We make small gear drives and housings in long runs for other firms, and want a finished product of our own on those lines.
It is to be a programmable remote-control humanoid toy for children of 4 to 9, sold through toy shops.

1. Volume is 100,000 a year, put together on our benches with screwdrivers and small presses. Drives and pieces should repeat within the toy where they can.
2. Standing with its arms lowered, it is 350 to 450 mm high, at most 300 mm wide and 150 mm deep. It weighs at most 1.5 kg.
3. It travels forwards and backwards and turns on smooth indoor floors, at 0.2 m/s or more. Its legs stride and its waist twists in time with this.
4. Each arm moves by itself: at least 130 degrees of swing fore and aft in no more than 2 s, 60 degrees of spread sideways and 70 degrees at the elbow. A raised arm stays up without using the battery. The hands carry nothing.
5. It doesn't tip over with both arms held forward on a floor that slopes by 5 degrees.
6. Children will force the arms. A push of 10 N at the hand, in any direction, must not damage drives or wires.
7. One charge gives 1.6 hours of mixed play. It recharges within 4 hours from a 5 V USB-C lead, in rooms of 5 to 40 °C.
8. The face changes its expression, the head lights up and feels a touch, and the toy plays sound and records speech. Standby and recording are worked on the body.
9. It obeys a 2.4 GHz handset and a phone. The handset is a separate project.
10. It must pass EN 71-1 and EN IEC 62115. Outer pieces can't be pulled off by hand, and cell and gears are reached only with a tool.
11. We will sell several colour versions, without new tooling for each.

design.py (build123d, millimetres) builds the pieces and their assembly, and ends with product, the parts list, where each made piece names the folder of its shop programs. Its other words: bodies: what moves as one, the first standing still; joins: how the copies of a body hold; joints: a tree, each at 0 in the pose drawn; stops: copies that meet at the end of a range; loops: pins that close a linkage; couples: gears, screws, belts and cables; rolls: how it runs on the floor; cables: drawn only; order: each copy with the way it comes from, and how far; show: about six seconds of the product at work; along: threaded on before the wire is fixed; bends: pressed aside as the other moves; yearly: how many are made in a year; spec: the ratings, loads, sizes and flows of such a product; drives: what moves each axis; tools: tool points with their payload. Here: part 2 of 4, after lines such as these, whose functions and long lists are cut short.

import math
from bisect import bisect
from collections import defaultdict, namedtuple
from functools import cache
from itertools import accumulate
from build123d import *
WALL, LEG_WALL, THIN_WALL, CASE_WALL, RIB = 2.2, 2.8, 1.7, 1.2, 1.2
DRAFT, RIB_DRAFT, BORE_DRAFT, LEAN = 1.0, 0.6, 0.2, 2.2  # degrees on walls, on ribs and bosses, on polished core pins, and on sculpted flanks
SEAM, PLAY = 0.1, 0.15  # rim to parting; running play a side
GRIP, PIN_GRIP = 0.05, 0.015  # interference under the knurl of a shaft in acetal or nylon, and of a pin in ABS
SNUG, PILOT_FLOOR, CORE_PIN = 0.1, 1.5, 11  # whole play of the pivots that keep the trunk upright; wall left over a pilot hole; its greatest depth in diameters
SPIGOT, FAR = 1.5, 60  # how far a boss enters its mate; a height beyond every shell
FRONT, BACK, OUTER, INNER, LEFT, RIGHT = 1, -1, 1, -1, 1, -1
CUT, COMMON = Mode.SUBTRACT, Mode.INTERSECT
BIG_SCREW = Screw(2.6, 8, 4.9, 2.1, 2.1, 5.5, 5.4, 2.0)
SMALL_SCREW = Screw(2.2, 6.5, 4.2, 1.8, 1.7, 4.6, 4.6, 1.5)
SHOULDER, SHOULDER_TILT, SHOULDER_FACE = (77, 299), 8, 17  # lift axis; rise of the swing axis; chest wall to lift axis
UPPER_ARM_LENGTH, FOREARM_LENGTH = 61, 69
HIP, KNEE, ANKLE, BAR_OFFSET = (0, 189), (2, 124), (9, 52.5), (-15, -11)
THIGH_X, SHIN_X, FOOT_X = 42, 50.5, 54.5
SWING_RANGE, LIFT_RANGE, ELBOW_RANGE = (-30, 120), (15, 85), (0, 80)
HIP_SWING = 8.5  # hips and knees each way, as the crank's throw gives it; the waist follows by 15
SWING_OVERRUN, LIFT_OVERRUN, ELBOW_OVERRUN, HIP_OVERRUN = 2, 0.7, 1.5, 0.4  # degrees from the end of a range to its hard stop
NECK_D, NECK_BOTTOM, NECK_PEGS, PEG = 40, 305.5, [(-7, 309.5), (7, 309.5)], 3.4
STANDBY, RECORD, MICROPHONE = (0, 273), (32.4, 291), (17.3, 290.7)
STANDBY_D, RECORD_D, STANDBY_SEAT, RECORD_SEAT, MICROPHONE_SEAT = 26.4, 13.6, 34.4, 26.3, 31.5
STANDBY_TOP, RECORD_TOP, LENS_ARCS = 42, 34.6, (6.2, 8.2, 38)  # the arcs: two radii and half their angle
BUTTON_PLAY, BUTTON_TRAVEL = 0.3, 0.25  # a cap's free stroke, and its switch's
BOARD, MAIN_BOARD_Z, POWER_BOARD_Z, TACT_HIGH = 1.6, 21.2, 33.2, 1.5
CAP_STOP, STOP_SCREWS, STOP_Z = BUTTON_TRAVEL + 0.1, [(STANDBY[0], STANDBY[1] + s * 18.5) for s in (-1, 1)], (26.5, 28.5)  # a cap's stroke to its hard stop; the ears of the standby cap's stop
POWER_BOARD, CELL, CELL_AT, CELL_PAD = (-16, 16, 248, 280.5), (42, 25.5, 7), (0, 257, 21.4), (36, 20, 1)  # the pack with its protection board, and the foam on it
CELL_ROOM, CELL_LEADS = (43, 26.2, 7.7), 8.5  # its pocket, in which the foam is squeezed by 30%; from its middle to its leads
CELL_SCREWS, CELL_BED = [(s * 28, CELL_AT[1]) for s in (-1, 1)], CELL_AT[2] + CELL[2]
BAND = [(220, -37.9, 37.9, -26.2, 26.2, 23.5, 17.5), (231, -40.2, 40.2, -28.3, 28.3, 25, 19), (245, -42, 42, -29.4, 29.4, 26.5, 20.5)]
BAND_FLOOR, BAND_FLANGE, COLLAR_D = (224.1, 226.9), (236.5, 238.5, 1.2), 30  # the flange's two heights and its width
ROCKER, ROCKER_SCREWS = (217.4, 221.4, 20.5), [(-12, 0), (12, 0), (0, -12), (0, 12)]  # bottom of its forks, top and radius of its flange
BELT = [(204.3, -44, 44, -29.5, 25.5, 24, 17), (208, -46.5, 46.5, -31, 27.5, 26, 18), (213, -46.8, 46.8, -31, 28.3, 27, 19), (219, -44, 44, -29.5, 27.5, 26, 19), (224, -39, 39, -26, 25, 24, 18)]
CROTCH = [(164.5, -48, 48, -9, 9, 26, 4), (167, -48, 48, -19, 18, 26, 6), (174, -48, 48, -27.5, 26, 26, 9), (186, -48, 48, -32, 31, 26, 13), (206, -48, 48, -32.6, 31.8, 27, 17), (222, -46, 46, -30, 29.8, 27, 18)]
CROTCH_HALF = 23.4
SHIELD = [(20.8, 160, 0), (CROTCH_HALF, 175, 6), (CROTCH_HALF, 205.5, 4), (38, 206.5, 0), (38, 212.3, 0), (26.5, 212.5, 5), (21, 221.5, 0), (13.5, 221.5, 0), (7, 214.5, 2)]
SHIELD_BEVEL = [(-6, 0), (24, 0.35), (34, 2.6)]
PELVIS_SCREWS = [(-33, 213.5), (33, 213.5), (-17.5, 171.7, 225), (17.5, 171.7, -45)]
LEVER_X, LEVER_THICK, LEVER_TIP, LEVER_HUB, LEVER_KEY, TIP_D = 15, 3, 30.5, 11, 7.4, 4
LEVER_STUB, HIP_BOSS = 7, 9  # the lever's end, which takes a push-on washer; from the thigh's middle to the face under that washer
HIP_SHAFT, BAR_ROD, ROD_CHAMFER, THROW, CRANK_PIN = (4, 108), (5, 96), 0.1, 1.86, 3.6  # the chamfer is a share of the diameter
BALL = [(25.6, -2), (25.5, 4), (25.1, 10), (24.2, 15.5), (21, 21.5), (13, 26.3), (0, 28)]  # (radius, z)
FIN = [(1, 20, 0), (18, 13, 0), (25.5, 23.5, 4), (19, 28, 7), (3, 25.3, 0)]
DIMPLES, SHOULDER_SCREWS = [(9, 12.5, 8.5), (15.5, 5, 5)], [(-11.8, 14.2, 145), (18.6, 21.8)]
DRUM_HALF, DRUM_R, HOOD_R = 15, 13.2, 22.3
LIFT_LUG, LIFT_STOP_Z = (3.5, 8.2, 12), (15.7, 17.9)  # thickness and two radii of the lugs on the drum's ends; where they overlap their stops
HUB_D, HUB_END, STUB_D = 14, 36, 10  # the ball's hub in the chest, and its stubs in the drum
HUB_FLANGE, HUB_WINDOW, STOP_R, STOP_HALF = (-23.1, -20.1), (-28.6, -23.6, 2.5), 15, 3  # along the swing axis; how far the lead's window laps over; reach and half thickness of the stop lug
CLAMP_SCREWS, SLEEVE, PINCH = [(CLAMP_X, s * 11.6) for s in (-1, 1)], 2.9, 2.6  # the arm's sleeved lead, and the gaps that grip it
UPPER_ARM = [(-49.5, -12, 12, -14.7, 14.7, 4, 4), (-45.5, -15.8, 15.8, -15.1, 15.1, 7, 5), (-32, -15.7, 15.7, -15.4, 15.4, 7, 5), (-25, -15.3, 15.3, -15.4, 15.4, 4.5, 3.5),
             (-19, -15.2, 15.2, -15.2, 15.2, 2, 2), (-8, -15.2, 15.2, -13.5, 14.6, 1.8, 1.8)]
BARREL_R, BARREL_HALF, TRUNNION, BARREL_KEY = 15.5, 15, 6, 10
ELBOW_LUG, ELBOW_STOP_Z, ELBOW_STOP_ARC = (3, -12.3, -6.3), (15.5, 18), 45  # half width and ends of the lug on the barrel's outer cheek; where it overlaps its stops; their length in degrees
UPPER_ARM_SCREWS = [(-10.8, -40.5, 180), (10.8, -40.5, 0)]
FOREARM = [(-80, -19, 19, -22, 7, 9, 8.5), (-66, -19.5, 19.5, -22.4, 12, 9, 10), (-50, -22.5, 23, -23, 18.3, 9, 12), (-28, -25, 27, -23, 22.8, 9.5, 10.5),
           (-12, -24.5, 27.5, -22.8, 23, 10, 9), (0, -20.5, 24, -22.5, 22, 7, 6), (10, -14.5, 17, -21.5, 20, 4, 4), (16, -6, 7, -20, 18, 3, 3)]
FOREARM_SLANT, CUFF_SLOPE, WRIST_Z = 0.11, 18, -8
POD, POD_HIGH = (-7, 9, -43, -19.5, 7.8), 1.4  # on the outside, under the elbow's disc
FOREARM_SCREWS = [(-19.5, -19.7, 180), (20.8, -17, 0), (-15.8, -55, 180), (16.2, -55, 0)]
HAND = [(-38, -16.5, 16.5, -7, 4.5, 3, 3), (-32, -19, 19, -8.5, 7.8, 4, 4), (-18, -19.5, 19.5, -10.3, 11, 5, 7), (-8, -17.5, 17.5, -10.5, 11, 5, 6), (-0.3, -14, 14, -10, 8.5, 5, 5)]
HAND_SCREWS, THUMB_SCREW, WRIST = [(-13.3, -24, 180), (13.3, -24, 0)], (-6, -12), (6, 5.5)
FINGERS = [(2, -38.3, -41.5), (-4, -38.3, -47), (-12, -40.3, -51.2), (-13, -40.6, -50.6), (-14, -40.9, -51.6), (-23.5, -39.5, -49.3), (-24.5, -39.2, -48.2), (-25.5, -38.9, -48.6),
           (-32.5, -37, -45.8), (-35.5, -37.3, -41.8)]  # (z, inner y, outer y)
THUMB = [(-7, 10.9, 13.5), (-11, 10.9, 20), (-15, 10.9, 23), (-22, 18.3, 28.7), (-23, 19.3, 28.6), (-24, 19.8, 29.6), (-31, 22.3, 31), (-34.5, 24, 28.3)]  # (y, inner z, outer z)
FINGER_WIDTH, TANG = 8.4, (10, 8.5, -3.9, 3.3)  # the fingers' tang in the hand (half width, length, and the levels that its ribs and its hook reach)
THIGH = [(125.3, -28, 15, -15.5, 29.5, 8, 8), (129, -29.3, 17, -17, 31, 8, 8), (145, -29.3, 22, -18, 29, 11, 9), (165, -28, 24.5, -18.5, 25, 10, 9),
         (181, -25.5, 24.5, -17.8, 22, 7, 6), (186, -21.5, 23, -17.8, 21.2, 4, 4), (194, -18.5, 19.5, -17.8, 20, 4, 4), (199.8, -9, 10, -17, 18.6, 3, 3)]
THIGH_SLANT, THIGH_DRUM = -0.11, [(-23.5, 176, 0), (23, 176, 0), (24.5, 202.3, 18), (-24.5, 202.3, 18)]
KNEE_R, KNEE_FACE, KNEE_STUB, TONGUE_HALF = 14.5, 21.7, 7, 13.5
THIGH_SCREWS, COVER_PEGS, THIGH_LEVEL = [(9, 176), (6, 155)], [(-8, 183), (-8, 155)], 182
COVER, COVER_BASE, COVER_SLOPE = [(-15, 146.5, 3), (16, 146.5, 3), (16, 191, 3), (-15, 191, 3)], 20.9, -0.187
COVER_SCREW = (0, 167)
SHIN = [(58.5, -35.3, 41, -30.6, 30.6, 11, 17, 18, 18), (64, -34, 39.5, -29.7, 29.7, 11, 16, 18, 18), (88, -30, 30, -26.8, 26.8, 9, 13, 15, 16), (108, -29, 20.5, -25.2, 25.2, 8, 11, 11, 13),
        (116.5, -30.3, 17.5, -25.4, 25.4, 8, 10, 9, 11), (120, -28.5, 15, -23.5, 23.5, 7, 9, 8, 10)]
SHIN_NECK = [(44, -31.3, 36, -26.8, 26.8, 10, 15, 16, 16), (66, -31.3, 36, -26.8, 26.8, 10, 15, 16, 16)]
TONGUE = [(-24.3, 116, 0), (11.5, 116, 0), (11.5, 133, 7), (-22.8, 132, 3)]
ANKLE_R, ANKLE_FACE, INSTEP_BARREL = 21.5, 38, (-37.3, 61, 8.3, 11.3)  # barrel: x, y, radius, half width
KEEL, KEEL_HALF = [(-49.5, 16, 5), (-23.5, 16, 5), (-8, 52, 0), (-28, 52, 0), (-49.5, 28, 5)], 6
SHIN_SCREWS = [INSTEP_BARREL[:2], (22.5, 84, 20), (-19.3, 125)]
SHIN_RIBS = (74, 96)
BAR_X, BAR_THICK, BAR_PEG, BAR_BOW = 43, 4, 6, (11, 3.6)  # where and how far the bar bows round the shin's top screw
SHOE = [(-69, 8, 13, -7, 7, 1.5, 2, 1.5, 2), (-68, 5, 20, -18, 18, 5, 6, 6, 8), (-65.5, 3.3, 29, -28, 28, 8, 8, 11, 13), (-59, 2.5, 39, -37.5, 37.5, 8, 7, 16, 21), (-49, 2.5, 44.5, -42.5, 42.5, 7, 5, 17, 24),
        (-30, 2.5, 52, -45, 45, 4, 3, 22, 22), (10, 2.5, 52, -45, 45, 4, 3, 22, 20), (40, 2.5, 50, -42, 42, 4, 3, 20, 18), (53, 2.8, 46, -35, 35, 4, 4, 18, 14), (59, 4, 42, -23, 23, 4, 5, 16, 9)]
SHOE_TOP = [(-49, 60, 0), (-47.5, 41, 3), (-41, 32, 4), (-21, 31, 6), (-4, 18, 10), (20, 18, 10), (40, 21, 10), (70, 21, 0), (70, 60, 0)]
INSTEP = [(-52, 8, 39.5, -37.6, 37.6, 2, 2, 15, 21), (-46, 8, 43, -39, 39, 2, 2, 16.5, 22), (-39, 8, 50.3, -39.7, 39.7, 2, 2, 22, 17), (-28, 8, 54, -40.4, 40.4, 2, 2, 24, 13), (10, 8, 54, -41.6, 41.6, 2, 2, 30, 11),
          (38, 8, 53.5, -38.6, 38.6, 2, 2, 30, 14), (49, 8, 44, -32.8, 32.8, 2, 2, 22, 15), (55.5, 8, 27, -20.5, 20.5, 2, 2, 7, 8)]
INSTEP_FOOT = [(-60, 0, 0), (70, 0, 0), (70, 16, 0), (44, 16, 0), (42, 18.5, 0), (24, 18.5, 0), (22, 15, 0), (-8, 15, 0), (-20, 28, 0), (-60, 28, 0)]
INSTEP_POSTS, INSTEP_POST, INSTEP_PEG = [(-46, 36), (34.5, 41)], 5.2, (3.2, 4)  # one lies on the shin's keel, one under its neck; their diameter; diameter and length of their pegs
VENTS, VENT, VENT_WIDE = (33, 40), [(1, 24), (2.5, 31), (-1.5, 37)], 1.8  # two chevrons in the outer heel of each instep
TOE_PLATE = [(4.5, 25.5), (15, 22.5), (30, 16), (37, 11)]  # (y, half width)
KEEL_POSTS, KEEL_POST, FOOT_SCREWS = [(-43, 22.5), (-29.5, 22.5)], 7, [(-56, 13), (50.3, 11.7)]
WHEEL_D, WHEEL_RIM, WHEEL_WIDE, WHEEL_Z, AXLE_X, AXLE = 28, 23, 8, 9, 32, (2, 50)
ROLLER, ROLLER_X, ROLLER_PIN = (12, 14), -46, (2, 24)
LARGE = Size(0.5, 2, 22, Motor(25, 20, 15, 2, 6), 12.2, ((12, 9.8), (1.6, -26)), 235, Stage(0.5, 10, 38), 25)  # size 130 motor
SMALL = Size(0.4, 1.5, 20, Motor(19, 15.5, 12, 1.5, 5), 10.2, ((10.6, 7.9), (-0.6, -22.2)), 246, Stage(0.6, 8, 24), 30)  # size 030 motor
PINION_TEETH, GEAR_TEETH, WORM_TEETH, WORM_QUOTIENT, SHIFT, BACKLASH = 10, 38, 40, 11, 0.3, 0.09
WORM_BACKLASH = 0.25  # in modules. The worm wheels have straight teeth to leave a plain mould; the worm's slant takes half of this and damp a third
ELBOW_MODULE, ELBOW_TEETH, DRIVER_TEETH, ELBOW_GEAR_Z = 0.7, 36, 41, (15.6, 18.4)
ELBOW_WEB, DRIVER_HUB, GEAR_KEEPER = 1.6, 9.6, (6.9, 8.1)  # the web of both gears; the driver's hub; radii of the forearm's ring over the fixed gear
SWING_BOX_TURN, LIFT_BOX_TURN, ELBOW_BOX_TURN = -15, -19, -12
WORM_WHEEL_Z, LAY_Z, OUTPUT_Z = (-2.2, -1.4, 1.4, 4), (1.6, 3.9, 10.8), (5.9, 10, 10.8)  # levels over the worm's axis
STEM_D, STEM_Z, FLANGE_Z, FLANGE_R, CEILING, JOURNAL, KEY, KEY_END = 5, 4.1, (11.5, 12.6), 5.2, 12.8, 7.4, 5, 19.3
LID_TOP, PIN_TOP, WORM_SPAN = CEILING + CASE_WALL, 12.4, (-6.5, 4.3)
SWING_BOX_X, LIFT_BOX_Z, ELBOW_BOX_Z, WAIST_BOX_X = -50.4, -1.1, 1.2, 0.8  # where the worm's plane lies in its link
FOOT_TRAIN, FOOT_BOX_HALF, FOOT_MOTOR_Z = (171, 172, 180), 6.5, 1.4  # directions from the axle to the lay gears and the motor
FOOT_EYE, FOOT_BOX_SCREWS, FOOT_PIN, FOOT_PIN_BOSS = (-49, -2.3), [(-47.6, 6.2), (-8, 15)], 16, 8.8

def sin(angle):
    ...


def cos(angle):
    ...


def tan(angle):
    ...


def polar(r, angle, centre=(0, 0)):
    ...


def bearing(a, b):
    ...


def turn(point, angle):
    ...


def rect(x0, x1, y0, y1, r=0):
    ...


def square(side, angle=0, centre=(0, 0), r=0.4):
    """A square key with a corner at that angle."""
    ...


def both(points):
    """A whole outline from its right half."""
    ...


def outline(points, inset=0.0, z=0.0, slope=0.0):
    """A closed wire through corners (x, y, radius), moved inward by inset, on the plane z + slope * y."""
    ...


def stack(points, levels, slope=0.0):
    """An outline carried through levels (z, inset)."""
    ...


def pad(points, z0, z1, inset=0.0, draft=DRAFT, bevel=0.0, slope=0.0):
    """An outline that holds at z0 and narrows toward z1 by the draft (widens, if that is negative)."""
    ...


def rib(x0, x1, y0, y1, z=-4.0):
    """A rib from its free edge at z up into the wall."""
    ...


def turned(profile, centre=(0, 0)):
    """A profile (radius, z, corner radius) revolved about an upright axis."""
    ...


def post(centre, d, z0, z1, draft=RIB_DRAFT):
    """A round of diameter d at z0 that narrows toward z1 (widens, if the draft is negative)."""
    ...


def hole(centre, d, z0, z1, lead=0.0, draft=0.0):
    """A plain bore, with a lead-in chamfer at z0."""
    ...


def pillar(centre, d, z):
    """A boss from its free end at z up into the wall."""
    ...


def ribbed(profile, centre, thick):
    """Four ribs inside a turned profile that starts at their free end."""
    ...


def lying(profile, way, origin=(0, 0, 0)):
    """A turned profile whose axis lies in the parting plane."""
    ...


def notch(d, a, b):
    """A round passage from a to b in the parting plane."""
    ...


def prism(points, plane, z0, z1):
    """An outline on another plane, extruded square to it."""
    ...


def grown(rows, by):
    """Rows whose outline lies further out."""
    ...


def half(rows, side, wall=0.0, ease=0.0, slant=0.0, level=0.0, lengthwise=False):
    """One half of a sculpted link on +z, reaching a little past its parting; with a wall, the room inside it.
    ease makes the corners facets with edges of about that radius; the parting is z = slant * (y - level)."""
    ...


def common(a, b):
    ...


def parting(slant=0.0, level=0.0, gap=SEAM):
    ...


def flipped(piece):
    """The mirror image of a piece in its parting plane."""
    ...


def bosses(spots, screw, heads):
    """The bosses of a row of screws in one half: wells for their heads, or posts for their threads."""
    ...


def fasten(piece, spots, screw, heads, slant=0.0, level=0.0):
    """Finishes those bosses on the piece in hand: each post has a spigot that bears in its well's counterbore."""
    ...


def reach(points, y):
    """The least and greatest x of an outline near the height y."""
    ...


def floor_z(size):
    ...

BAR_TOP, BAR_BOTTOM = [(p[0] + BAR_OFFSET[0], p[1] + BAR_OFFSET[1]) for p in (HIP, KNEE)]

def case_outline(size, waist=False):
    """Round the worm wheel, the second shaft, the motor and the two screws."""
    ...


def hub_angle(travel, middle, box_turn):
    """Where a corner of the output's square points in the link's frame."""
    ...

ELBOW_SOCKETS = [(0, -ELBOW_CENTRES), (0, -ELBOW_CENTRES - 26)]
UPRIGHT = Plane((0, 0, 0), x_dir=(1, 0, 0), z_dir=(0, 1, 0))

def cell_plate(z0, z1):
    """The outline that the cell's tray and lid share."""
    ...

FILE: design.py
@cache
def make_cell_tray():
    """A flat bed with a rim, between the cell and the power board.."""
    (x, y, _), (w, h, deep), back = CELL_AT, CELL_ROOM, CELL_BED + CASE_WALL
    pocket = rect(x - w / 2, x + w / 2, y - h / 2, y + h / 2, 0.8)
    with BuildPart() as part:
        add(cell_plate(CELL_BED, back))
        add(pad(pocket, CELL_BED, CELL_BED - deep, -CASE_WALL))
        add(pad(pocket, CELL_BED, CELL_BED - deep - 1, draft=-RIB_DRAFT), mode=CUT)
        add(pad(rect(-w / 2 - 2, 0.5 - w / 2, y + CELL_LEADS - 2.8, y + CELL_LEADS + 2.8), CELL_BED - 2, CELL_BED - deep - 1, draft=-DRAFT), mode=CUT)  # for the leads
        add([hole(p, BIG_SCREW.d + 0.3, CELL_BED, back) for p in CELL_SCREWS], mode=CUT)
    return part.part


@cache
def make_cell_lid():
    """Shuts the cell in its tray."""
    rim = CELL_BED - CELL_ROOM[2]
    with BuildPart() as part:
        add(cell_plate(rim - CASE_WALL, rim))
        add([post(p, BIG_SCREW.well + 2 * RIB + 0.1, rim, CELL_BED) for p in CELL_SCREWS])
        add([post(p, BIG_SCREW.well, CELL_BED - CASE_WALL, rim - 2, -RIB_DRAFT) for p in CELL_SCREWS], mode=CUT)
        add([hole(p, BIG_SCREW.d + 0.3, rim, CELL_BED) for p in CELL_SCREWS], mode=CUT)
    return part.part


def button(d, seat, top):
    """A hollow cap whose flange lies behind the chest, with a stem on its switch."""
    r, dome, tip, seat = d / 2, d / 8, MAIN_BOARD_Z + BOARD + TACT_HIGH, seat - BUTTON_PLAY
    return turned([(0, top), (r * 0.5, top - dome / 4, r), (r - 0.15, top - dome, 1), (r, seat), (r + 1.5, seat), (r + 1.5, seat - RIB), (r - 1.4, seat - RIB),
                   (r - 1.6, top - dome - 1.4), (r * 0.5, top - dome / 4 - 1.8), (1.7, top - 1.9), (1.3, tip), (0, tip)])


def lens_ring(d, top):
    r = d * 0.15
    return turned([(r, top - 0.9), (r + 1, top - 0.9), (r + 1.4, top + 1), (r - 0.4, top + 1)])


@cache
def make_standby_button():
    """Two sunk arcs in its face, and a rib across its inside."""
    r, top, (r0, r1, angle) = STANDBY_D / 2, STANDBY_TOP, LENS_ARCS
    sunk, wedge = turned([(r0, top - 1.4), (r1, top - 2.1), (r1 + 0.3, top + 1), (r0 - 0.3, top + 1)]), [(0, 0, 0), *((*polar(r, 90 + s * angle), 0) for s in (-1, 1))]
    with BuildPart() as part:
        add(button(STANDBY_D, STANDBY_SEAT, top))
        add(common(rib(-r, r, -RIB / 2, RIB / 2, STANDBY_SEAT), turned([(0, STANDBY_SEAT), (r - 1, STANDBY_SEAT), (r - 1, top - 4.3), (r / 2, top - 2.1), (0, top - 1.4)])))
        add([lens_ring(STANDBY_D, top), *(Rot(0, 0, a) * common(sunk, pad(wedge, top - 3, top + 2, draft=-3)) for a in (0, 180))], mode=CUT)
    return part.part


@cache
def make_record_button():
    """Its skirt lands on the main board, between two screws, just after the switch has clicked."""
    r, flange, foot = RECORD_D / 2, RECORD_SEAT - BUTTON_PLAY - RIB, MAIN_BOARD_Z + BOARD + CAP_STOP
    with BuildPart() as part:
        add([button(RECORD_D, RECORD_SEAT, RECORD_TOP), turned([(r - 1.4, flange), (r - 1.35, foot), (r - 0.05, foot), (r, flange)])])
        add(lens_ring(RECORD_D, RECORD_TOP), mode=CUT)
    return part.part


@cache
def make_button_stop():
    """A ring on the chest front that takes the standby cap's flange just after the switch has clicked, so that a fall spares switch and board.."""
    (x, y), r, (z0, z1), top = STANDBY, STANDBY_D / 2, STOP_Z, STANDBY_SEAT - BUTTON_PLAY - RIB - CAP_STOP
    with BuildPart() as part:
        add([pad(rect(x - 6, x + 6, STOP_SCREWS[0][1] - 3, STOP_SCREWS[1][1] + 3, 4), z0, z1), post(STANDBY, 2 * r + 3.2, z0, top)])
        add([post(STANDBY, 2 * r - 1.6, z0, top, -RIB_DRAFT), *(hole(p, SMALL_SCREW.d + 0.3, z0, z1) for p in STOP_SCREWS)], mode=CUT)
    return part.part


# ================================================================ waist and pelvis
def band(by, y0, y1):
    """The waist band's outline, moved outward by so much, between two heights."""
    front = common(half(grown(BAND, by), FRONT), pad(rect(-FAR, FAR, y0, y1), 0, FAR, draft=0))
    return front + front.mirror(Plane.XY)


@cache
def make_waist_band():
    """A cup that is screwed on the rocker, and whose flange lies in a groove of both chest halves."""
    (floor, inside), (ledge, top, wide) = BAND_FLOOR, BAND_FLANGE
    with BuildPart() as part:
        add([band(0, floor, top), band(wide, ledge, top)])
        add(band(-THIN_WALL, inside, top + 1), mode=CUT)
        add([UPRIGHT.location * hole(p, d, floor - 1, inside + 1) for p, d in (((0, 0), 16), *((p, BIG_SCREW.d + 0.3) for p in ROCKER_SCREWS))], mode=CUT)
    return part.part


@cache
def make_waist_rocker():
    """A collar that turns in the pelvis, on a flange with a fork for the tip of each hip lever."""
    (low, high, r), top, slot = ROCKER, BAND_FLOOR[0], (TIP_D + SNUG) / 2
    with BuildPart() as room:
        add([post((0, 0), COLLAR_D - 4.4, low, top), hole((0, 0), 2 * r + 2, low, high - 1.8)])
        add([post(p, BIG_SCREW.boss - 0.2, low, top, -RIB_DRAFT) for p in ROCKER_SCREWS], mode=CUT)
        add([pad(rect(s * (LEVER_X - 2), s * 25, -slot - 1.8, slot + 1.8), low, high, draft=-DRAFT) for s in (-1, 1)], mode=CUT)
    with BuildPart() as part:
        add([post((0, 0), 2 * r, low, high, DRAFT), post((0, 0), COLLAR_D, high, top)])
        add([room.part, *(pad(rect(s * (LEVER_X - 0.3), s * 25, -slot, slot), low, top + 1, draft=-RIB_DRAFT) for s in (-1, 1))], mode=CUT)
        add([hole(p, BIG_SCREW.pilot, top, low + 1, 0.2) for p in ROCKER_SCREWS], mode=CUT)
    return part.part


def pelvis(side):
    heads, crotch = side == BACK, half(CROTCH, side)
    cheeks = (WAIST_BOX_X - LID_TOP - 0.3, WAIST_BOX_X - floor_z(LARGE) + CASE_WALL + 0.3)
    with BuildPart() as room:
        add([half(BELT, side, WALL), common(half(CROTCH, side, WALL), stack(both([*SHIELD[:2], (CROTCH_HALF, 213, 0)]), [(z - 1, inset + WALL) for z, inset in SHIELD_BEVEL]))])
        add(bosses(PELVIS_SCREWS, SMALL_SCREW, heads), mode=CUT)
        add([rib(cheeks[0] - 1, cheeks[0], 203, 211.5, 14), rib(cheeks[1], cheeks[1] + 1, 203, 211.5, 14)], mode=CUT)  # they hold the gearbox sideways
        if side == FRONT:
            add([rib(s * 19.9, s * 23, BAR_TOP[1] - 4.5, BAR_TOP[1] + 4.5, 9) for s in (-1, 1)], mode=CUT)  # seats of the bars' rod
    with BuildPart() as part:
        add([half(BELT, side), common(crotch, stack(both(SHIELD), SHIELD_BEVEL))])
        if side == FRONT:
            add(common(Pos(0, -0.6, 1.4) * crotch, pad(rect(-6, 6, 166, 177, 2), 10, FAR)))
        add(room.part, mode=CUT)
        split(bisect_by=parting())
        fasten(part.part, PELVIS_SCREWS, SMALL_SCREW, heads)
        add([notch(COLLAR_D + 2 * PLAY, (0, 219), (0, 226)), *(notch(LEVER_HUB + PLAY, (s * 19, HIP[1]), (s * 26, HIP[1])) for s in (-1, 1))], mode=CUT)
        if side == FRONT:
            r = BAR_ROD[0] / 2 + 0.02
            slot = [(BAR_TOP[1] - r - 0.2, -1, 0), (BAR_TOP[1] + r + 0.2, -1, 0), (BAR_TOP[1] + r, r - BAR_TOP[0], r - 0.03), (BAR_TOP[1] - r, r - BAR_TOP[0], r - 0.03)]
            add([prism(slot, Plane.YZ, s * 19, s * 26) for s in (-1, 1)], mode=CUT)
    return part.part


@cache
def make_pelvis_front():
    return pelvis(FRONT)


@cache
def make_pelvis_back():
    return flipped(pelvis(BACK))


# ================================================================ arms
def ball(wall=0.0):
    """The shoulder's lobe, turned about the lift axis."""
    spots = [(max(r - wall * r / 25.5, 0), 0, z - wall * max(z, 0) / 28 - (2 if wall and z < 0 else 0)) for r, z in BALL]
    curve = Edge.make_spline(spots, tangents=[(-0.025, 0, 1), (-1, 0, 0)])
    face = Face(Wire([curve, *Wire.make_polygon([spots[-1], (0, 0, spots[0][2]), spots[0]], close=False).edges()]))
    return Rot(0, 0, 180) * Solid.revolve(face, 360, Axis.Z)


def skirt(wall=0.0):
    """Leads the ball over to the chest's wall."""
    return lying([(0, -20), (21.2 - wall, -20), (23.2 - wall, -6), (0, -6)], (1, 0, 0), (0, -1.8, 0))


def lift_stop(end, way):
    """A hollow block inside the ball's cheek, which the lug on the drum's end meets just past that end of the range."""
    thick, *ends = LIFT_LUG
    face = [(SEAM if way > 0 else thick, y, 0.5) for y in (ends[0], ends[1] + 1.4)]
    block = face + [turn(p, way * ELBOW_STOP_ARC) for p in reversed(face)]
    return Rot(0, 0, end - SHOULDER_TILT + way * LIFT_OVERRUN) * (pad(block, LIFT_STOP_Z[0], 30, 0.03, -RIB_DRAFT) - pad(block, LIFT_STOP_Z[0] - 1, 31, RIB, RIB_DRAFT))


def shoulder(side):
    """Half of the left ball, with its fin and half of the hollow hub; x runs out along the swing axis."""
    heads, low, high = side == BACK, LIFT_RANGE[0] - SHOULDER_TILT, LIFT_RANGE[1] - SHOULDER_TILT
    (x0, x1), r, slope = HUB_FLANGE, HUB_D / 2, tan(SWING_RANGE[1] + SWING_OVERRUN - 90) * (side == FRONT)
    with BuildPart() as room:
        add([ball(THIN_WALL), skirt(THIN_WALL), pad([(5, 21, 0), (13.5, 16, 0), (14.8, 25.4, 1), (7, 24.2, 1)], -4, 6.5)])
        add(pad(rect(-40, CASE_WALL - SHOULDER_FACE - 0.3, -40, 40), -30, FAR, 0, -RIB_DRAFT), mode=CUT)
        add([pillar((0, 0), STUB_D + 2, DRUM_HALF + PLAY), *bosses(SHOULDER_SCREWS[:1], SMALL_SCREW, heads)], mode=CUT)
        add([lift_stop(end, way) for end, way in zip(LIFT_RANGE, (-1, 1))], mode=CUT)
        if heads:  # the well joins the flat wall, and leaves no slit
            x, y, _ = SHOULDER_SCREWS[0]
            add(rib(-SHOULDER_FACE, x, y - 3, y + 2, -9), mode=CUT)
    with BuildPart() as part:
        add([ball(), skirt(), stack(FIN, [(-2, 0), (5.5, 0.3), (8, 1.2), (9.3, 2.8)])])
        add(pad(rect(-40, -SHOULDER_FACE - 0.3, -40, 40), -30, FAR, 0, -RIB_DRAFT), mode=CUT)
        add(lying([(0, -HUB_END), (r, -HUB_END), (r, x0), (r + 3, x0 + 0.1), (r + 3, x1 - 0.1), (r, x1), (r, 1 - SHOULDER_FACE), (0, 1 - SHOULDER_FACE)], (1, 0, 0)))
        add(pad(rect(x0 + 0.2, x1 - 0.2, -STOP_R, -6.5), STOP_HALF + STOP_R * slope - 11, STOP_HALF + STOP_R * slope, draft=RIB_DRAFT, slope=slope))  # the swing's stop lug
        add([room.part, pad(rect(-45, 0.2 - HUB_END, -20, 20), -9, FAR, draft=-DRAFT)], mode=CUT)
        split(bisect_by=parting())
        add(post((0, 0), STUB_D, DRUM_HALF + 1, DRUM_HALF - THIN_WALL, 2))
        slot = [turn((-15.7, -12, 0), low), turn((-15.7, -40, 0), low), (40, -40, 0), turn((15.9, -40, 0), high), turn((15.9, -12, 0), high), (9, -6, 0), (-6, -12.5, 0)]
        add(pad(slot, -1, DRUM_HALF + 0.6, -0.2), mode=CUT)
        fasten(part.part, SHOULDER_SCREWS, SMALL_SCREW, heads)
        key = hub_angle(0, (low + high) / 2, LIFT_BOX_TURN)
        add(pad(square(KEY - 2 * PIN_GRIP, key + low + high), LID_TOP + LIFT_BOX_Z, BALL[-1][1] - 2.2, draft=RIB_DRAFT), mode=CUT)
        start, end, lap = HUB_WINDOW  # the lead comes in by a window wide enough for the whole swing, is gripped on the axis, and leaves by a bell mouth
        add(prism(square(KEY + 0.15), Plane.YZ, -HUB_END - 1, start - 0.5), mode=CUT)
        add(lying([(0, start - 1.4), (3.9, start - 1.1), (3.9, x0 + 0.1), (PINCH / 2, x0 + 0.5, 0.8), (PINCH / 2, x1 - 0.5, 0.8), (4.4, x1 - 0.1), (4.4, -17.4, 1.5), (5.8, -15.8), (5.8, -14), (0, -14)], (1, 0, 0)), mode=CUT)
        add(pad(rect(start, end, -lap, r + 2, 1), -1, r + 2, draft=-DRAFT) if side == BACK else pad(rect(start, end, 0, r + 2), -1, lap), mode=CUT)
        add([common(post((x, y), d, 15, 32, -8), Pos(0, 0, 5) * post((x, y), d + 9, 8, 30)) - Pos(0, 0, -0.6) * ball() for x, y, d in DIMPLES], mode=CUT)
    return part.part


@cache
def make_left_shoulder_front():
    return shoulder(FRONT)


@cache
def make_right_shoulder_back():
    return shoulder(BACK)


@cache
def make_left_shoulder_back():
    return flipped(make_right_shoulder_back())


@cache
def make_right_shoulder_front():
    return flipped(make_left_shoulder_front())


def upper_arm_body(side, wall=0.0):
    """Drum, arm and elbow barrel. The outer half's drum is a hood that closes the ball's slot."""
    foot, r, hood = -4 if wall else -2, DRUM_R - wall, HOOD_R - wall
    if side == OUTER:
        a, b, c = [(*polar(hood, angle), 0) for angle in (68 + wall * 2, 105, 146)]
        edges = [Edge.make_three_point_arc(a, b, c), *Wire.make_polygon([c, (c[0] - 0.5, foot, 0), (r + 0.2, foot, 0), a], close=False).edges()]
    else:
        a, b, c = [(*polar(r, angle), 0) for angle in (2, 45, 90)]
        edges = [Edge.make_three_point_arc(a, b, c), *Wire.make_polygon([c, (-12, r - 0.1, 0), (-12.3, foot, 0), (r + 0.1, foot, 0), a], close=False).edges()]
    drum = common(Solid.extrude(Pos(-20, 0, 0) * (Plane.YZ * Face(Wire(edges))), (40, 0, 0)), pad(rect(-DRUM_HALF, DRUM_HALF, -40, 40), -5, 30, wall, RIB_DRAFT))
    return [half(UPPER_ARM, side, wall, 3), drum, turned([(0, foot), (BARREL_R - wall, foot), (BARREL_R - wall - 0.3, BARREL_HALF - wall, 0.8), (0, BARREL_HALF - wall)], (0, -UPPER_ARM_LENGTH))]


def upper_arm(side):
    heads, elbow = side == INNER, (0, -UPPER_ARM_LENGTH)
    case = [turn(p, LIFT_BOX_TURN) for p in case_outline(SMALL)]
    tray = -LIFT_BOX_Z - floor_z(SMALL) + CASE_WALL  # the gearbox's floor lies at this x, its lid toward -x
    tail = outline(case).bounding_box().min.Y - PLAY
    w, y0, y1 = ELBOW_LUG
    lug = rect(-w, w, elbow[1] + y0, elbow[1] + y1, 0.5)
    with BuildPart() as room:
        add([*upper_arm_body(side, THIN_WALL), pad(rect(-7.5, 7.5, -53, -44), -4, 13.4)])
        if side == OUTER:
            add(pad(lug, BARREL_HALF - 3, ELBOW_STOP_Z[1] - THIN_WALL, THIN_WALL))
        add(bosses(UPPER_ARM_SCREWS, SMALL_SCREW, heads), mode=CUT)
        add([pillar(elbow, TRUNNION + 3, BARREL_HALF - 5), rib(-6, 4, tail - RIB - 0.2, tail - 0.2, -1)], mode=CUT)
        add([rib(-11 if side == OUTER else 0, 8, -22.1, -20.9, abs(reach(case, -21.5)[side > 0]) + PLAY), rib(tray + 0.3, 20, -22.1, -20.9, PINCH / 2)], mode=CUT)  # the last grips the arm's lead
    with BuildPart() as part:
        add(upper_arm_body(side))
        if side == INNER:
            add(pad(square(BARREL_KEY, 45, elbow, 1), BARREL_HALF - 1, ELBOW_GEAR_Z[1], bevel=0.3))
        else:
            add(pad(lug, BARREL_HALF - 1, ELBOW_STOP_Z[1], draft=RIB_DRAFT, bevel=0.3))  # the elbow's stop lug
            add(pad(rect(-LIFT_STOP_Z[1], LIFT_STOP_Z[1], *LIFT_LUG[1:]), -1, LIFT_LUG[0]))  # the spread's stop lugs: the room leaves one on each end of the drum
        add(room.part, mode=CUT)
        split(bisect_by=parting())
        fasten(part.part, UPPER_ARM_SCREWS, SMALL_SCREW, heads)
        add([notch(STUB_D + 2 * PLAY, (s * 12, 0), (s * 17, 0)) for s in (-1, 1)], mode=CUT)
        add(post(elbow, TRUNNION + 2 * PLAY, BARREL_HALF - 6, 22, -RIB_DRAFT), mode=CUT)
        if side == INNER:
            add(pad(rect(-13.2, 13.2, -19.5, 7.5), 6, 20, draft=-RIB_DRAFT), mode=CUT)  # for the gearbox and the wires
            add(pad(rect(-3, 13.2, 0, 15), 2.5, 20, 3.5 * tan(RIB_DRAFT), -RIB_DRAFT), mode=CUT)  # it clears the lead when the arm is raised
        else:
            add(pad(rect(-3, 3, elbow[1] - 18, elbow[1] - 11), -1, BARREL_HALF - 2.2), mode=CUT)  # for the elbow's wires
    return part.part


@cache
def make_upper_arm_outer():
    return upper_arm(OUTER)


@cache
def make_upper_arm_inner():
    return flipped(upper_arm(INNER))


def elbow_stop(end, way):
    """A hollow block under the forearm's outer disc, which the barrel's lug meets just past that end of the range."""
    w, *ends = ELBOW_LUG
    face = [(way * w, y, 0.5) for y in ends]
    block = face + [turn(p, way * ELBOW_STOP_ARC) for p in reversed(face)]
    return Rot(0, 0, end + way * ELBOW_OVERRUN) * (pad(block, ELBOW_STOP_Z[0], 25, draft=-RIB_DRAFT) - pad(block, ELBOW_STOP_Z[0] - 1, 26, RIB, RIB_DRAFT))


def driver_bearing():
    """A ring round the hub of the elbow's driver: it takes the tooth force, and keeps the gearbox upright on its posts."""
    r, z = DRIVER_HUB / 2 + PLAY, ELBOW_GEAR_Z[0] + ELBOW_WEB + 0.2
    return turned([(r + 0.4, z), (r + RIB, z), (r + RIB + 0.1, 25), (r - 0.08, 25), (r, z + 0.6)], ELBOW_SOCKETS[0])


@cache
def forearm(side):
    """The origin lies on the elbow; the parting runs inward toward the wrist."""
    heads, slant = side == INNER, side * FOREARM_SLANT
    body, hollow = (half(FOREARM, side, wall, 6, FOREARM_SLANT) for wall in (0, THIN_WALL))
    lid, tray = LID_TOP + ELBOW_BOX_Z, -floor_z(SMALL) + CASE_WALL - ELBOW_BOX_Z
    lip = [turn((-17, y, 0), ELBOW_RANGE[1]) for y in (0, 40)]
    with BuildPart() as room:
        add([hollow, turned([(0, 10), (14.6, 10), (14.2, 19.2 if heads else 17.6), (10.6, 22), (0, 22)], (0.5, -0.5))])
        if side == OUTER:
            add(common(Pos(0, 0, POD_HIGH) * hollow, pad(rect(*POD), 15, 26, THIN_WALL - 1, 10)))
        add(pad(rect(-30, 30, -FOREARM_LENGTH + 0.2, -FOREARM_LENGTH + 1.5), -14, FAR, draft=-0.55), mode=CUT)  # bulkhead at the wrist
        add([*bosses(FOREARM_SCREWS, SMALL_SCREW, heads), pillar((0, 0), TRUNNION + 3, (ELBOW_GEAR_Z[1] if heads else BARREL_HALF) + PLAY)], mode=CUT)
        add(pillar(ELBOW_SOCKETS[1], 4, lid + PLAY) if heads else [pillar(p, 4, tray + PLAY) for p in ELBOW_SOCKETS], mode=CUT)
        if side == INNER:
            add([driver_bearing(), dish(*GEAR_KEEPER, 25, ELBOW_GEAR_Z[1] + PLAY)], mode=CUT)  # the second keeps the elbow's gear on its square
        else:
            add([elbow_stop(end, way) for end, way in zip(ELBOW_RANGE, (-1, 1))], mode=CUT)
    with BuildPart() as part:
        add([body, common(Pos(-1, 0, 0) * body, pad(rect(-40, -8, -19, 8, 3), -6, 19.3))])  # with the rim round the elbow's slot
        if side == OUTER:
            add(common(Pos(0, 0, POD_HIGH) * body, pad(rect(*POD), 15, 26, -1.2, 10)))
        add(turned([(0, 12), (16.7, 12), (16, 20 if heads else 18.5), (11.5, 24.3, 1), (8, 24.3), (7.6, 23.6), (6.8, 23.6), (6.2, 24.8), (0, 25)], (0.5, -0.5)))
        add(room.part, mode=CUT)
        split(bisect_by=parting(slant))
        split(bisect_by=Plane((0, -FOREARM_LENGTH - 4.5, side * WRIST_Z), z_dir=(0, cos(CUFF_SLOPE), side * sin(CUFF_SLOPE))))
        add([pad([(-16, -14.4, 0), lip[1], (-40, 40, 0), (17.6, 40, 0), (17.4, 7, 0), (-12, 7, 0)], -6, BARREL_HALF + 0.4, -0.3)], mode=CUT)
        add(post((0, 0), TRUNNION + 0.1, 20.3, BARREL_HALF - 5))
        add(post((0, 0), 3.2, BARREL_HALF - 5, 22.6), mode=CUT)
        fasten(part.part, FOREARM_SCREWS, SMALL_SCREW, heads, slant)
        add(pad(rect(-WRIST[0], WRIST[0], -FOREARM_LENGTH - 2, -FOREARM_LENGTH + 4), -14, side * WRIST_Z + WRIST[1] + PLAY, -0.4), mode=CUT)
    return part.part


@cache
def make_left_forearm_outer():
    return forearm(OUTER)


@cache
def make_left_forearm_inner():
    return flipped(forearm(INNER))


@cache
def make_right_forearm_outer():
    return flipped(forearm(OUTER))


@cache
def make_right_forearm_inner():
    return forearm(INNER)

@cache
def hand(side):
    """Back or palm, with half of the flanged wrist peg; the origin lies on the wrist's bulkhead."""
    heads, body, (w, length, ribs, hook), end = side == INNER, half(HAND, side, 0, 3), TANG, HAND[0][0]
    with BuildPart() as room:
        add([half(HAND, side, THIN_WALL, 3), pad(rect(-WRIST[0], WRIST[0], -6, 8), -4, WRIST[1] - THIN_WALL, THIN_WALL)])
        add(bosses(HAND_SCREWS, SMALL_SCREW, heads), mode=CUT)
        add(rib(-w + 1, w - 1, end + length - 1.7, end + length - 0.3, (-ribs if heads else hook) + SEAM), mode=CUT)  # it backs the fingers' tang
        if side == INNER:
            add(post(THUMB_SCREW, SMALL_SCREW.well + 0.2, 5, THUMB[1][1] - SMALL_SCREW.floor, DRAFT))
    with BuildPart() as part:
        add([body, pad(rect(-WRIST[0], WRIST[0], -3, 3), -2, WRIST[1]), pad(rect(-WRIST[0] - 3, WRIST[0] + 3, 1.9, 3.5), -2, WRIST[1] + 2)])
        if side == OUTER:
            add([common(Pos(0, 0, 0.9) * body, pad(rect(x - 2.6, x + 2.6, -33, -22, 1.5), 4, FAR)) for x in (-10.5, -3.5, 3.5, 10.5)])  # knuckles
        else:
            x, cheek = THUMB_SCREW[0], FINGER_WIDTH / 2 + PLAY
            add(pad(rect(x - 5.8, x + 5.8, -16, -7, 1), 7, THUMB[1][1]))
            add([pad(rect(x + s * cheek, x + s * 5.6, -14.8, -8.2), THUMB[1][1] - 0.5, THUMB[1][1] + 1.2) for s in (-1, 1)])  # they keep the thumb from turning
        add(room.part, mode=CUT)
        split(bisect_by=parting())
        fasten(part.part, HAND_SCREWS, SMALL_SCREW, heads)
        add(pad(rect(-w - 0.2, w + 0.2, end - 2, end + 3), -1, 0.2 - ribs if heads else 2.3), mode=CUT)  # for the fingers' tang
        if side == INNER:
            add(hole(THUMB_SCREW, SMALL_SCREW.d + 0.3, 5, 15), mode=CUT)
            add(pad(rect(x - 3.5, x + 3.5, -6.4, -3, 1), 4, 14, draft=0), mode=CUT)  # the window over the thumb's root
    return part.part


@cache
def make_hand_back():
    return hand(OUTER)


@cache
def make_left_palm():
    return flipped(hand(INNER))


@cache
def make_right_palm():
    return hand(INNER)


def digits(count, inner, outer, wall):
    """The section (across, height) of so many fingers side by side, or of the hollow in them."""
    w, way = count * FINGER_WIDTH / 2, math.copysign(1, outer - inner)
    deep = abs(outer - inner)
    if wall:
        spots = [(wall - w, -1), (wall + 0.4 - w, deep - 2 * wall - 0.6), (wall + 1.3 - w, deep - 2 * wall), (w - wall - 1.3, deep - 2 * wall), (w - wall - 0.4, deep - 2 * wall - 0.6), (w - wall, -1)]
    else:
        pads = [(x - w + k * FINGER_WIDTH, deep - dip * min(deep / 7, 1)) for k in range(count) for x, dip in ((0.4, 1.7), (1.3, 0.5), (2.8, 0), (FINGER_WIDTH - 2.8, 0), (FINGER_WIDTH - 1.3, 0.5), (FINGER_WIDTH - 0.4, 1.7))]
        spots = [(-w, 0), *pads, (w, 0)]
    return [(x, inner + way * h) for x, h in spots]


@cache
def make_fingers():
    """Four curled fingers, cored from the palm's side, with a hooked and ribbed tang that the hand's halves shut in."""
    (w, length, ribs, hook), end = TANG, HAND[0][0]
    with BuildPart() as part:
        add(Solid.make_loft([Wire.make_polygon([(x, y, z + (y - a) * 0.04 * (1 if k == 0 else -1 if k == len(FINGERS) - 1 else 0)) for x, y in digits(4, a, b, 0)]) for k, (z, a, b) in enumerate(FINGERS)], ruled=True))
        add(Solid.make_loft([Wire.make_polygon([(x, y, z - (y - a) * 0.04 * (-1 if k == 0 else 1 if k == 3 else 0)) for x, y in digits(4, a, b, 1.6)]) for k, (z, a, b) in enumerate(FINGERS[i] for i in (1, 3, 6, 8))], ruled=True), mode=CUT)
        plate = [(end + y, z, 0) for y, z in ((-1, 0.3), (length, 0.5), (length, hook), (2.1, hook - 0.1), (2, 2.15), (-0.3, 2), (-1, 1.8))]
        add(prism(plate, Plane.YZ, -w, w))
        add([UPRIGHT.location * pad(rect(x - 1.1, x + 1.1, -1.5, -ribs), end - 1, end + length - 0.1, draft=RIB_DRAFT) for x in (-8.4, -2.8, 2.8, 8.4)])
    return part.part


@cache
def make_thumb():
    """z runs away from the palm."""
    with BuildPart() as room:
        add(Solid.make_loft([Wire.make_polygon([(x, y - (z - a) * 0.04 * (1 if k == 0 else -1 if k == 2 else 0), z) for x, z in digits(1, a, b, 1.3)]) for k, (y, a, b) in enumerate([(-15.5, 11.4, 23.4), THUMB[4], THUMB[6]])], ruled=True))
    with BuildPart() as part:
        add(Solid.make_loft([Wire.make_polygon([(x, y - (z - a) * 0.04 * (1 if k == 0 else -1 if k == len(THUMB) - 1 else 0), z) for x, z in digits(1, a, b, 0)]) for k, (y, a, b) in enumerate(THUMB)], ruled=True))
        add(room.part, mode=CUT)
        add(hole((0, THUMB_SCREW[1]), SMALL_SCREW.pilot, THUMB[1][1], THUMB[1][1] + 6, 0.2), mode=CUT)
    return part.part


# ================================================================ legs
def cover_seat(y):
    return COVER_BASE + COVER_SLOPE * (y - HIP[1])


COVER_FOOT = cover_seat(COVER_SCREW[1]) - 1.5  # where the post round the cover's screw stands in the thigh's wall


@cache
def thigh(side):
    heads, slant, hem = side == OUTER, side * THIGH_SLANT, THIGH[0][0]
    knee = side * (SHIN_X - THIGH_X)  # the shin's middle plane
    face = knee + KNEE_FACE
    with BuildPart() as room:
        add([half([(115, *THIGH[0][1:]), *THIGH], side, LEG_WALL, 8, THIGH_SLANT, THIGH_LEVEL), pad(THIGH_DRUM, -9, 12 - LEG_WALL, LEG_WALL)])
        add(post(KNEE, 2 * KNEE_R - 3.2, -12, face + 0.3, RIB_DRAFT))
        add([*bosses(THIGH_SCREWS, BIG_SCREW, heads), pillar(HIP, 8 if heads else LEVER_KEY + 6.5, 6 if heads else HIP_BOSS)], mode=CUT)
        if heads:
            add(pillar(COVER_SCREW, SMALL_SCREW.boss, COVER_FOOT - 6), mode=CUT)
    with BuildPart() as part:
        add([half(THIGH, side, 0, 8, THIGH_SLANT, THIGH_LEVEL), pad(THIGH_DRUM, -5, 12, bevel=0.8)])
        disc = [(0, -10), (KNEE_R + 0.3, -10), (KNEE_R - 0.2, face + 2), (11.5, face + 5, 1), (8, face + 5), (7.5, face + 4), (6.3, face + 4), (5.7, face + 5.3), (0, face + 5.6)]
        add(turned(disc, KNEE) - pad(rect(-20, 20, 100, hem - 0.3), -11, face))
        add([room.part, turned([(0, face), (12.2, face), (10.2, face + 2.4), (0, face + 2.4)], KNEE)], mode=CUT)
        add([post(KNEE, KNEE_STUB + 2.2, face + 3, knee + TONGUE_HALF + PLAY), post(KNEE, KNEE_STUB, knee + TONGUE_HALF + 1, knee + TONGUE_HALF - 4)])
        add(post(KNEE, KNEE_STUB - 2.6, knee + TONGUE_HALF - 5, face + 3.4), mode=CUT)
        split(bisect_by=parting(slant, THIGH_LEVEL))
        fasten(part.part, THIGH_SCREWS, BIG_SCREW, heads, slant, THIGH_LEVEL)
        if heads:
            add([hole(HIP, HIP_SHAFT[0] + 0.23, 6, 17, 0.4, RIB_DRAFT), *(hole(p, PEG + 0.1, 15, 35) for p in COVER_PEGS)], mode=CUT)
            add([hole(COVER_SCREW, SMALL_SCREW.well + 2 * RIB + 0.1, COVER_FOOT, 35), hole(COVER_SCREW, SMALL_SCREW.pilot, COVER_FOOT - 7, 35)], mode=CUT)
        else:
            add(pad(square(LEVER_KEY - GRIP, 45, HIP), THIGH_X - CROTCH_HALF, 5, draft=RIB_DRAFT), mode=CUT)
            ends = [polar(math.dist(HIP, BAR_TOP), bearing(HIP, BAR_TOP) + s * (HIP_SWING + HIP_OVERRUN), HIP) for s in (-1, 1)]
            w, length = BAR_ROD[0] / 2 + 0.4, math.dist(*ends) + BAR_ROD[0] / 2
            slot = Pos(*ends[0]) * Rot(0, 0, bearing(*ends)) * pad(rect(-BAR_ROD[0] / 2, length, -w, w, BAR_ROD[0] / 2), 19, 5, -0.02, RIB_DRAFT)
            add(slot, mode=CUT)  # its ends meet the bars' rod and stop a forced leg before the crank is loaded
            add(pad(rect(-7.5, -1, 175, 181.5, 2), 12, 22, draft=0), mode=CUT)  # for the wheel's lead and its plug
    return part.part


@cache
def make_left_thigh_outer():
    return thigh(OUTER)


@cache
def make_left_thigh_inner():
    return flipped(thigh(INNER))


@cache
def make_right_thigh_outer():
    return flipped(thigh(OUTER))


@cache
def make_right_thigh_inner():
    return thigh(INNER)


@cache
def make_left_thigh_cover():
    base = cover_seat(0) + 0.3
    with BuildPart() as part:
        add(pad(COVER, base, base + 4.2, bevel=1.4, slope=COVER_SLOPE))
        add(pad(COVER, base - 1, base + 2.4, 1.8, slope=COVER_SLOPE), mode=CUT)
        add([post(p, PEG + 0.05, cover_seat(p[1]) + 3.6, cover_seat(p[1]) - 2.6) for p in COVER_PEGS])
        add(post(COVER_SCREW, SMALL_SCREW.well + 2 * RIB, cover_seat(COVER_SCREW[1]) + 3.6, COVER_FOOT))
        add([hole(COVER_SCREW, SMALL_SCREW.well, COVER_FOOT + SMALL_SCREW.floor, 35), hole(COVER_SCREW, SMALL_SCREW.d + 0.3, COVER_FOOT - 1, 35)], mode=CUT)
    return part.part


@cache
def make_right_thigh_cover():
    return flipped(make_left_thigh_cover())


@cache
def shin(side):
    heads, (x, y, r, wide) = side == INNER, INSTEP_BARREL
    bar = side * (BAR_X - SHIN_X)
    with BuildPart() as room:
        add([half(SHIN, side, LEG_WALL, 6), half(SHIN_NECK, side, WALL, 6), pad(TONGUE, -4, TONGUE_HALF - WALL, WALL), pad(rect(-22.4, 9.8, 110, 121, 1), -4, TONGUE_HALF - WALL - 0.5)])
        add([turned([(0, -4), (ANKLE_R - WALL, -4), (ANKLE_R - WALL - 0.6, 29.5), (15, ANKLE_FACE - WALL), (0, ANKLE_FACE - WALL)], ANKLE), pad(KEEL, -4, KEEL_HALF - WALL, WALL)])
        add([post((x, y), 2 * (r - THIN_WALL), -4, wide - WALL, DRAFT), pad(rect(x, x + 10, y - 1, y + 4.5), -4, wide - WALL - 0.3)])
        add([pillar(KNEE, 2 * KNEE_R + 1 + 2 * WALL, KNEE_FACE - 0.4 - WALL), pad(rect(KNEE[0] - 7, 13, KNEE[1] - 7, KNEE[1] + 2, 3), TONGUE_HALF - WALL - 0.2, FAR, draft=-RIB_DRAFT)], mode=CUT)
        add([*bosses(SHIN_SCREWS, BIG_SCREW, heads), pillar(BAR_BOTTOM, BAR_PEG + 3, bar + BAR_THICK / 2 + PLAY)], mode=CUT)
        add([rib(-45, 45, y, y + 1.5, 10) for y in SHIN_RIBS], mode=CUT)
        add(rib(BAR_BOTTOM[0] - 0.8, BAR_BOTTOM[0] + 0.8, SHIN_RIBS[1] + 0.5, BAR_BOTTOM[1] - BAR_PEG / 2 - 0.7, 10.5), mode=CUT)  # it carries the bar's pull
    with BuildPart() as part:
        add([half(SHIN, side, 0, 6), half(SHIN_NECK, side, 0, 6), pad(TONGUE, -2, TONGUE_HALF, bevel=1.2), pad(KEEL, -2, KEEL_HALF)])
        add(turned([(0, -2), (ANKLE_R, -2), (ANKLE_R - 0.6, 31), (16.5, ANKLE_FACE, 1.5), (13, ANKLE_FACE), (12.5, ANKLE_FACE - 0.8), (11.3, ANKLE_FACE - 0.8), (10, ANKLE_FACE + 0.3), (0, ANKLE_FACE + 0.8)], ANKLE))
        add(turned([(0, -2), (r, -2), (r - 0.3, wide, 1.2), (0, wide)], (x, y)))
        add([pillar(KNEE, 2 * KNEE_R + 1, KNEE_FACE - 0.4), pillar(KNEE, KNEE_STUB + 3, TONGUE_HALF)], mode=CUT)
        add(room.part, mode=CUT)
        split(bisect_by=parting())
        fasten(part.part, SHIN_SCREWS, BIG_SCREW, heads)
        add([post(KNEE, KNEE_STUB + SNUG, 8, 17, 0), *(post(p, KEEL_POST + 0.2, 2, 8, 0) for p in KEEL_POSTS)], mode=CUT)
        add([pad(rect(-17.4, 0, 129.6, 136), -1, 10.2), pad(rect(ANKLE[0] - 4, ANKLE[0] + 1, 28, 36), -1, 29.2)], mode=CUT)  # for the bar and the wires
        if side == INNER:
            add(post(BAR_BOTTOM, BAR_PEG + 0.02, bar + BAR_THICK / 2 + 1, bar - BAR_THICK / 2 - 3))
            add(post(BAR_BOTTOM, 3.4, bar - BAR_THICK / 2 - 3, 21), mode=CUT)
        else:
            add(post(BAR_BOTTOM, BAR_PEG + 3.1, 1, bar + BAR_THICK / 2 + PLAY))
            add(post(BAR_BOTTOM, BAR_PEG + 0.1, bar + BAR_THICK / 2, 22), mode=CUT)
    return part.part


@cache
def make_left_shin_outer():
    return shin(OUTER)


@cache
def make_left_shin_inner():
    return flipped(shin(INNER))


@cache
def make_right_shin_outer():
    return flipped(shin(OUTER))


@cache
def make_right_shin_inner():
    return shin(INNER)


def instep_peg(centre):
    """A post of four ribs, whose end is pressed into the other half's socket."""
    r, tip, foot = INSTEP_PEG[0] / 2 + PIN_GRIP, -INSTEP_PEG[1], INSTEP_POST / 2
    return ribbed([(0, tip), (r - 0.4, tip), (r - 0.035, tip + 0.6), (r, SEAM), (foot, SEAM), (foot + FAR * tan(RIB_DRAFT), FAR), (0, FAR)], centre, 0.9)


@cache
def instep(side):
    """The silver cover between shoe and shin, shut in by both; two pegs join its halves."""
    (x, y, r, wide), middle = INSTEP_BARREL, side * (SHIN_X - FOOT_X)
    hollow = half(INSTEP, OUTER, THIN_WALL, 6, lengthwise=True)
    with BuildPart() as room:
        add(hollow)
        add(post(ANKLE, 2 * (ANKLE_R + WALL), middle + 30.5, FAR, -DRAFT), mode=CUT)  # cradle of the ankle's drum
        add([instep_peg(p) if side == OUTER else pillar(p, INSTEP_POST, -SEAM) for p in INSTEP_POSTS], mode=CUT)
    with BuildPart() as part:
        add(half(INSTEP, OUTER, 0, 6, lengthwise=True))
        add(room.part, mode=CUT)
        split(bisect_by=parting())
        add([pad(INSTEP_FOOT, -2, FAR, draft=-DRAFT), post(ANKLE, 2 * ANKLE_R + 0.2, -2, FAR, -DRAFT), post((x, y), 2 * r + 0.6, -2, middle + wide + 0.3)], mode=CUT)
        add(half([(y, x0, x1, z0, z1 + middle, *corners) for y, x0, x1, z0, z1, *corners in grown(SHIN_NECK, 0.35)], OUTER, 0, 6), mode=CUT)
        if side == OUTER:
            chevron = [(u - VENT_WIDE / 2, v, 0.5) for u, v in VENT] + [(u + VENT_WIDE / 2, v, 0.5) for u, v in reversed(VENT)]
            add([Pos(at, 0) * pad(chevron, 20, FAR, draft=0) for at in VENTS], mode=CUT)
            add([common(instep_peg(p), hole(p, 2 * INSTEP_POST, -FAR, 1)) for p in INSTEP_POSTS])
        else:
            add([common(hole(p, INSTEP_PEG[0], SEAM, FAR, 0.2, RIB_DRAFT), hollow) for p in INSTEP_POSTS], mode=CUT)
    return part.part


@cache
def make_left_instep_outer():
    return instep(OUTER)


@cache
def make_left_instep_inner():
    return flipped(instep(INNER))


@cache
def make_right_instep_outer():
    return flipped(instep(OUTER))


@cache
def make_right_instep_inner():
    return instep(INNER)


def keel_post(centre, shoulder):
    """A post of four ribs that passes through the shin's keel."""
    tip, r = shoulder - 2 * KEEL_HALF - 3, KEEL_POST / 2
    return ribbed([(0, tip), (r - 0.1, tip), (r + 0.05, shoulder), (r + 1.1, shoulder), (r + 1.7, FAR), (0, FAR)], centre, 1.4)


@cache
def foot(side):
    heads, body = side == INNER, half(SHOE, side, 0, 7, lengthwise=True)
    axle, roller, eye = (AXLE_X, WHEEL_D / 2), (ROLLER_X, ROLLER[0] / 2), (AXLE_X + FOOT_EYE[0], WHEEL_D / 2 + FOOT_EYE[1])
    keel, wheel = side * (SHIN_X - FOOT_X) + KEEL_HALF + SEAM, WHEEL_Z + WHEEL_WIDE + 0.4
    with BuildPart() as room:
        add(half(SHOE[1:], side, LEG_WALL, 7, lengthwise=True))
        add(bosses([FOOT_SCREWS[0], (*FOOT_SCREWS[1], *[270] * heads)], BIG_SCREW, heads) + [pillar(p, KEEL_POST + 2.2, keel) if heads else keel_post(p, keel) for p in KEEL_POSTS], mode=CUT)
        add([pillar(axle, 5, wheel), pillar(roller, 5, ROLLER[1] / 2 + 0.3), pillar(eye, 5.4, FOOT_BOX_HALF + CASE_WALL + PLAY)], mode=CUT)
        add([rib(axle[0] - 0.6, axle[0] + 0.6, 0, axle[1], wheel + 1.6), rib(12, 13.2, 0, 15.4, 36)], mode=CUT)
        add([rib(x - 0.75, x + 0.75, 0, y - 3.9, max(keel + 0.5, z)) for (x, y), z in zip(KEEL_POSTS, (ROLLER_PIN[1] / 2 + 0.5, 0))], mode=CUT)  # they tie the keel's posts to the sole
    with BuildPart() as part:
        plate = [(TOE_PLATE[0][0] - 0.5, -3, 0), *((y, z, 0) for y, z in TOE_PLATE), (TOE_PLATE[-1][0] + 0.5, -3, 0)]
        add([body, common(Pos(-1.1, 0.3, 0.4) * body, prism(plate, Plane.YZ, -80, -56))])
        add(pad([(-65, 0.8, 1), (-60, 0.8, 1), (-59, 4, 0), (-65, 5, 0)], -1, 3.5))  # skid under the toe
        add(room.part, mode=CUT)
        add(pad(SHOE_TOP, -6, FAR, draft=-DRAFT), mode=CUT)
        split(bisect_by=parting())
        fasten(part.part, FOOT_SCREWS, BIG_SCREW, heads)
        add(post(eye, 3.4, 9, 3))
        if heads:  # the outer half's posts pass through the shin's keel into these sockets
            add([post(p, KEEL_POST - 0.05, keel - 0.5, 39) for p in KEEL_POSTS], mode=CUT)
        else:
            add([common(keel_post(p, keel), hole(p, 2 * KEEL_POST, -FAR, 1)) for p in KEEL_POSTS])
        add([hole(axle, AXLE[0] + PLAY, wheel, AXLE[1] / 2 + 0.3, 0.3), hole(roller, ROLLER_PIN[0] + 0.05, ROLLER[1] / 2 + 0.3, ROLLER_PIN[1] / 2 + 0.2, 0.3)], mode=CUT)
        add([pad(rect(axle[0] - 15, axle[0] + 13.5, -1, 6.5), -1, wheel + 0.4), pad(rect(-12.5, axle[0], -1, 6), -1, FOOT_BOX_HALF + 1.7), pad(rect(roller[0] - 7, roller[0] + 7, -1, 6), -1, ROLLER[1] / 2 + 0.3)], mode=CUT)
    return part.part


@cache
def make_left_foot_outer():
    return foot(OUTER)


@cache
def make_left_foot_inner():
    return flipped(foot(INNER))


@cache
def make_right_foot_outer():
    return flipped(foot(OUTER))


@cache
def make_right_foot_inner():
    return foot(INNER)


# ================================================================ gears, all
def teeth(count, module, shift, thinned):
    """The outline of a 20 degree involute gear with round roots, and a tooth on +x."""
    r = module * count / 2
    base, foot, tip = r * cos(20), r - module * (1 - shift), r + module * (1 + min(shift, 0.15))

    def flank(radius):
        pressure = math.acos(min(base / radius, 1))
        on_pitch = (module * (math.pi / 2 + 2 * shift * tan(20)) - thinned) / (2 * r)
        return math.degrees(on_pitch + tan(20) - math.radians(20) - math.tan(pressure) + pressure)

    edges, radii = [], (foot, (foot + tip) / 2, tip)
    for k in range(count):
        up, down, after = [[polar(v, 360 * (k + step) / count + way * flank(v)) for v in radii] for step, way in ((0, -1), (0, 1), (1, -1))]
        root = Edge.make_three_point_arc(down[0], polar(foot - module / 4, 360 * (k + 0.5) / count), after[0])
        edges += [Edge.make_three_point_arc(*up), Edge.make_line(up[2], down[2]), Edge.make_three_point_arc(*down[::-1]), root]
    return Face(Wire(edges))


def toothed(count, module, z0, z1, shift=0.0, thinned=BACKLASH / 2):
    return Solid.extrude(Pos(0, 0, z0) * teeth(count, module, shift, thinned), (0, 0, z1 - z0))


def pinion(size, z0, z1):
    return toothed(PINION_TEETH, size.module, z0, z1, SHIFT)


def dish(inner, outer, z0, z1):
    """The coring between a wheel's hub and its rim, from the face at z0."""
    return turned([(inner, z0), (outer, z0), (outer - 0.1, z1), (inner + 0.1, z1)])


def bore(d, z0, z1):
    """Runs on a pin of that diameter; it widens a little toward z1, where the core leaves."""
    return post((0, 0), d + 0.08, z0, z1, -BORE_DRAFT)


def worm_wheel(size, top):
    foot, z0, z1, _ = WORM_WHEEL_Z
    with BuildPart() as part:
        add([toothed(WORM_TEETH, size.module, z0, z1, 0, WORM_BACKLASH * size.module), pinion(size, z1, top), hole((0, 0), size.pin + 2.2, foot, z0)])
        if top > LAY_Z[1] + 1:
            add(post((0, 0), size.module * 12.8, z1, LAY_Z[1]))
        add([dish(size.pin / 2 + 1.1, size.module * 16, z0, 0), bore(size.pin, top, foot)], mode=CUT)
    return part.part


def lay_gear(size):
    (z0, z1, top), last = LAY_Z, size.last
    with BuildPart() as part:
        add([toothed(GEAR_TEETH, size.module, z0, z1, -SHIFT), toothed(last.pinion, last.module, z1, top, SHIFT)])
        add([dish(last.module * (last.pinion / 2 + 2), size.module * 14.5, z1, z0 + 1.4), bore(size.pin, top, z0)], mode=CUT)
    return part.part
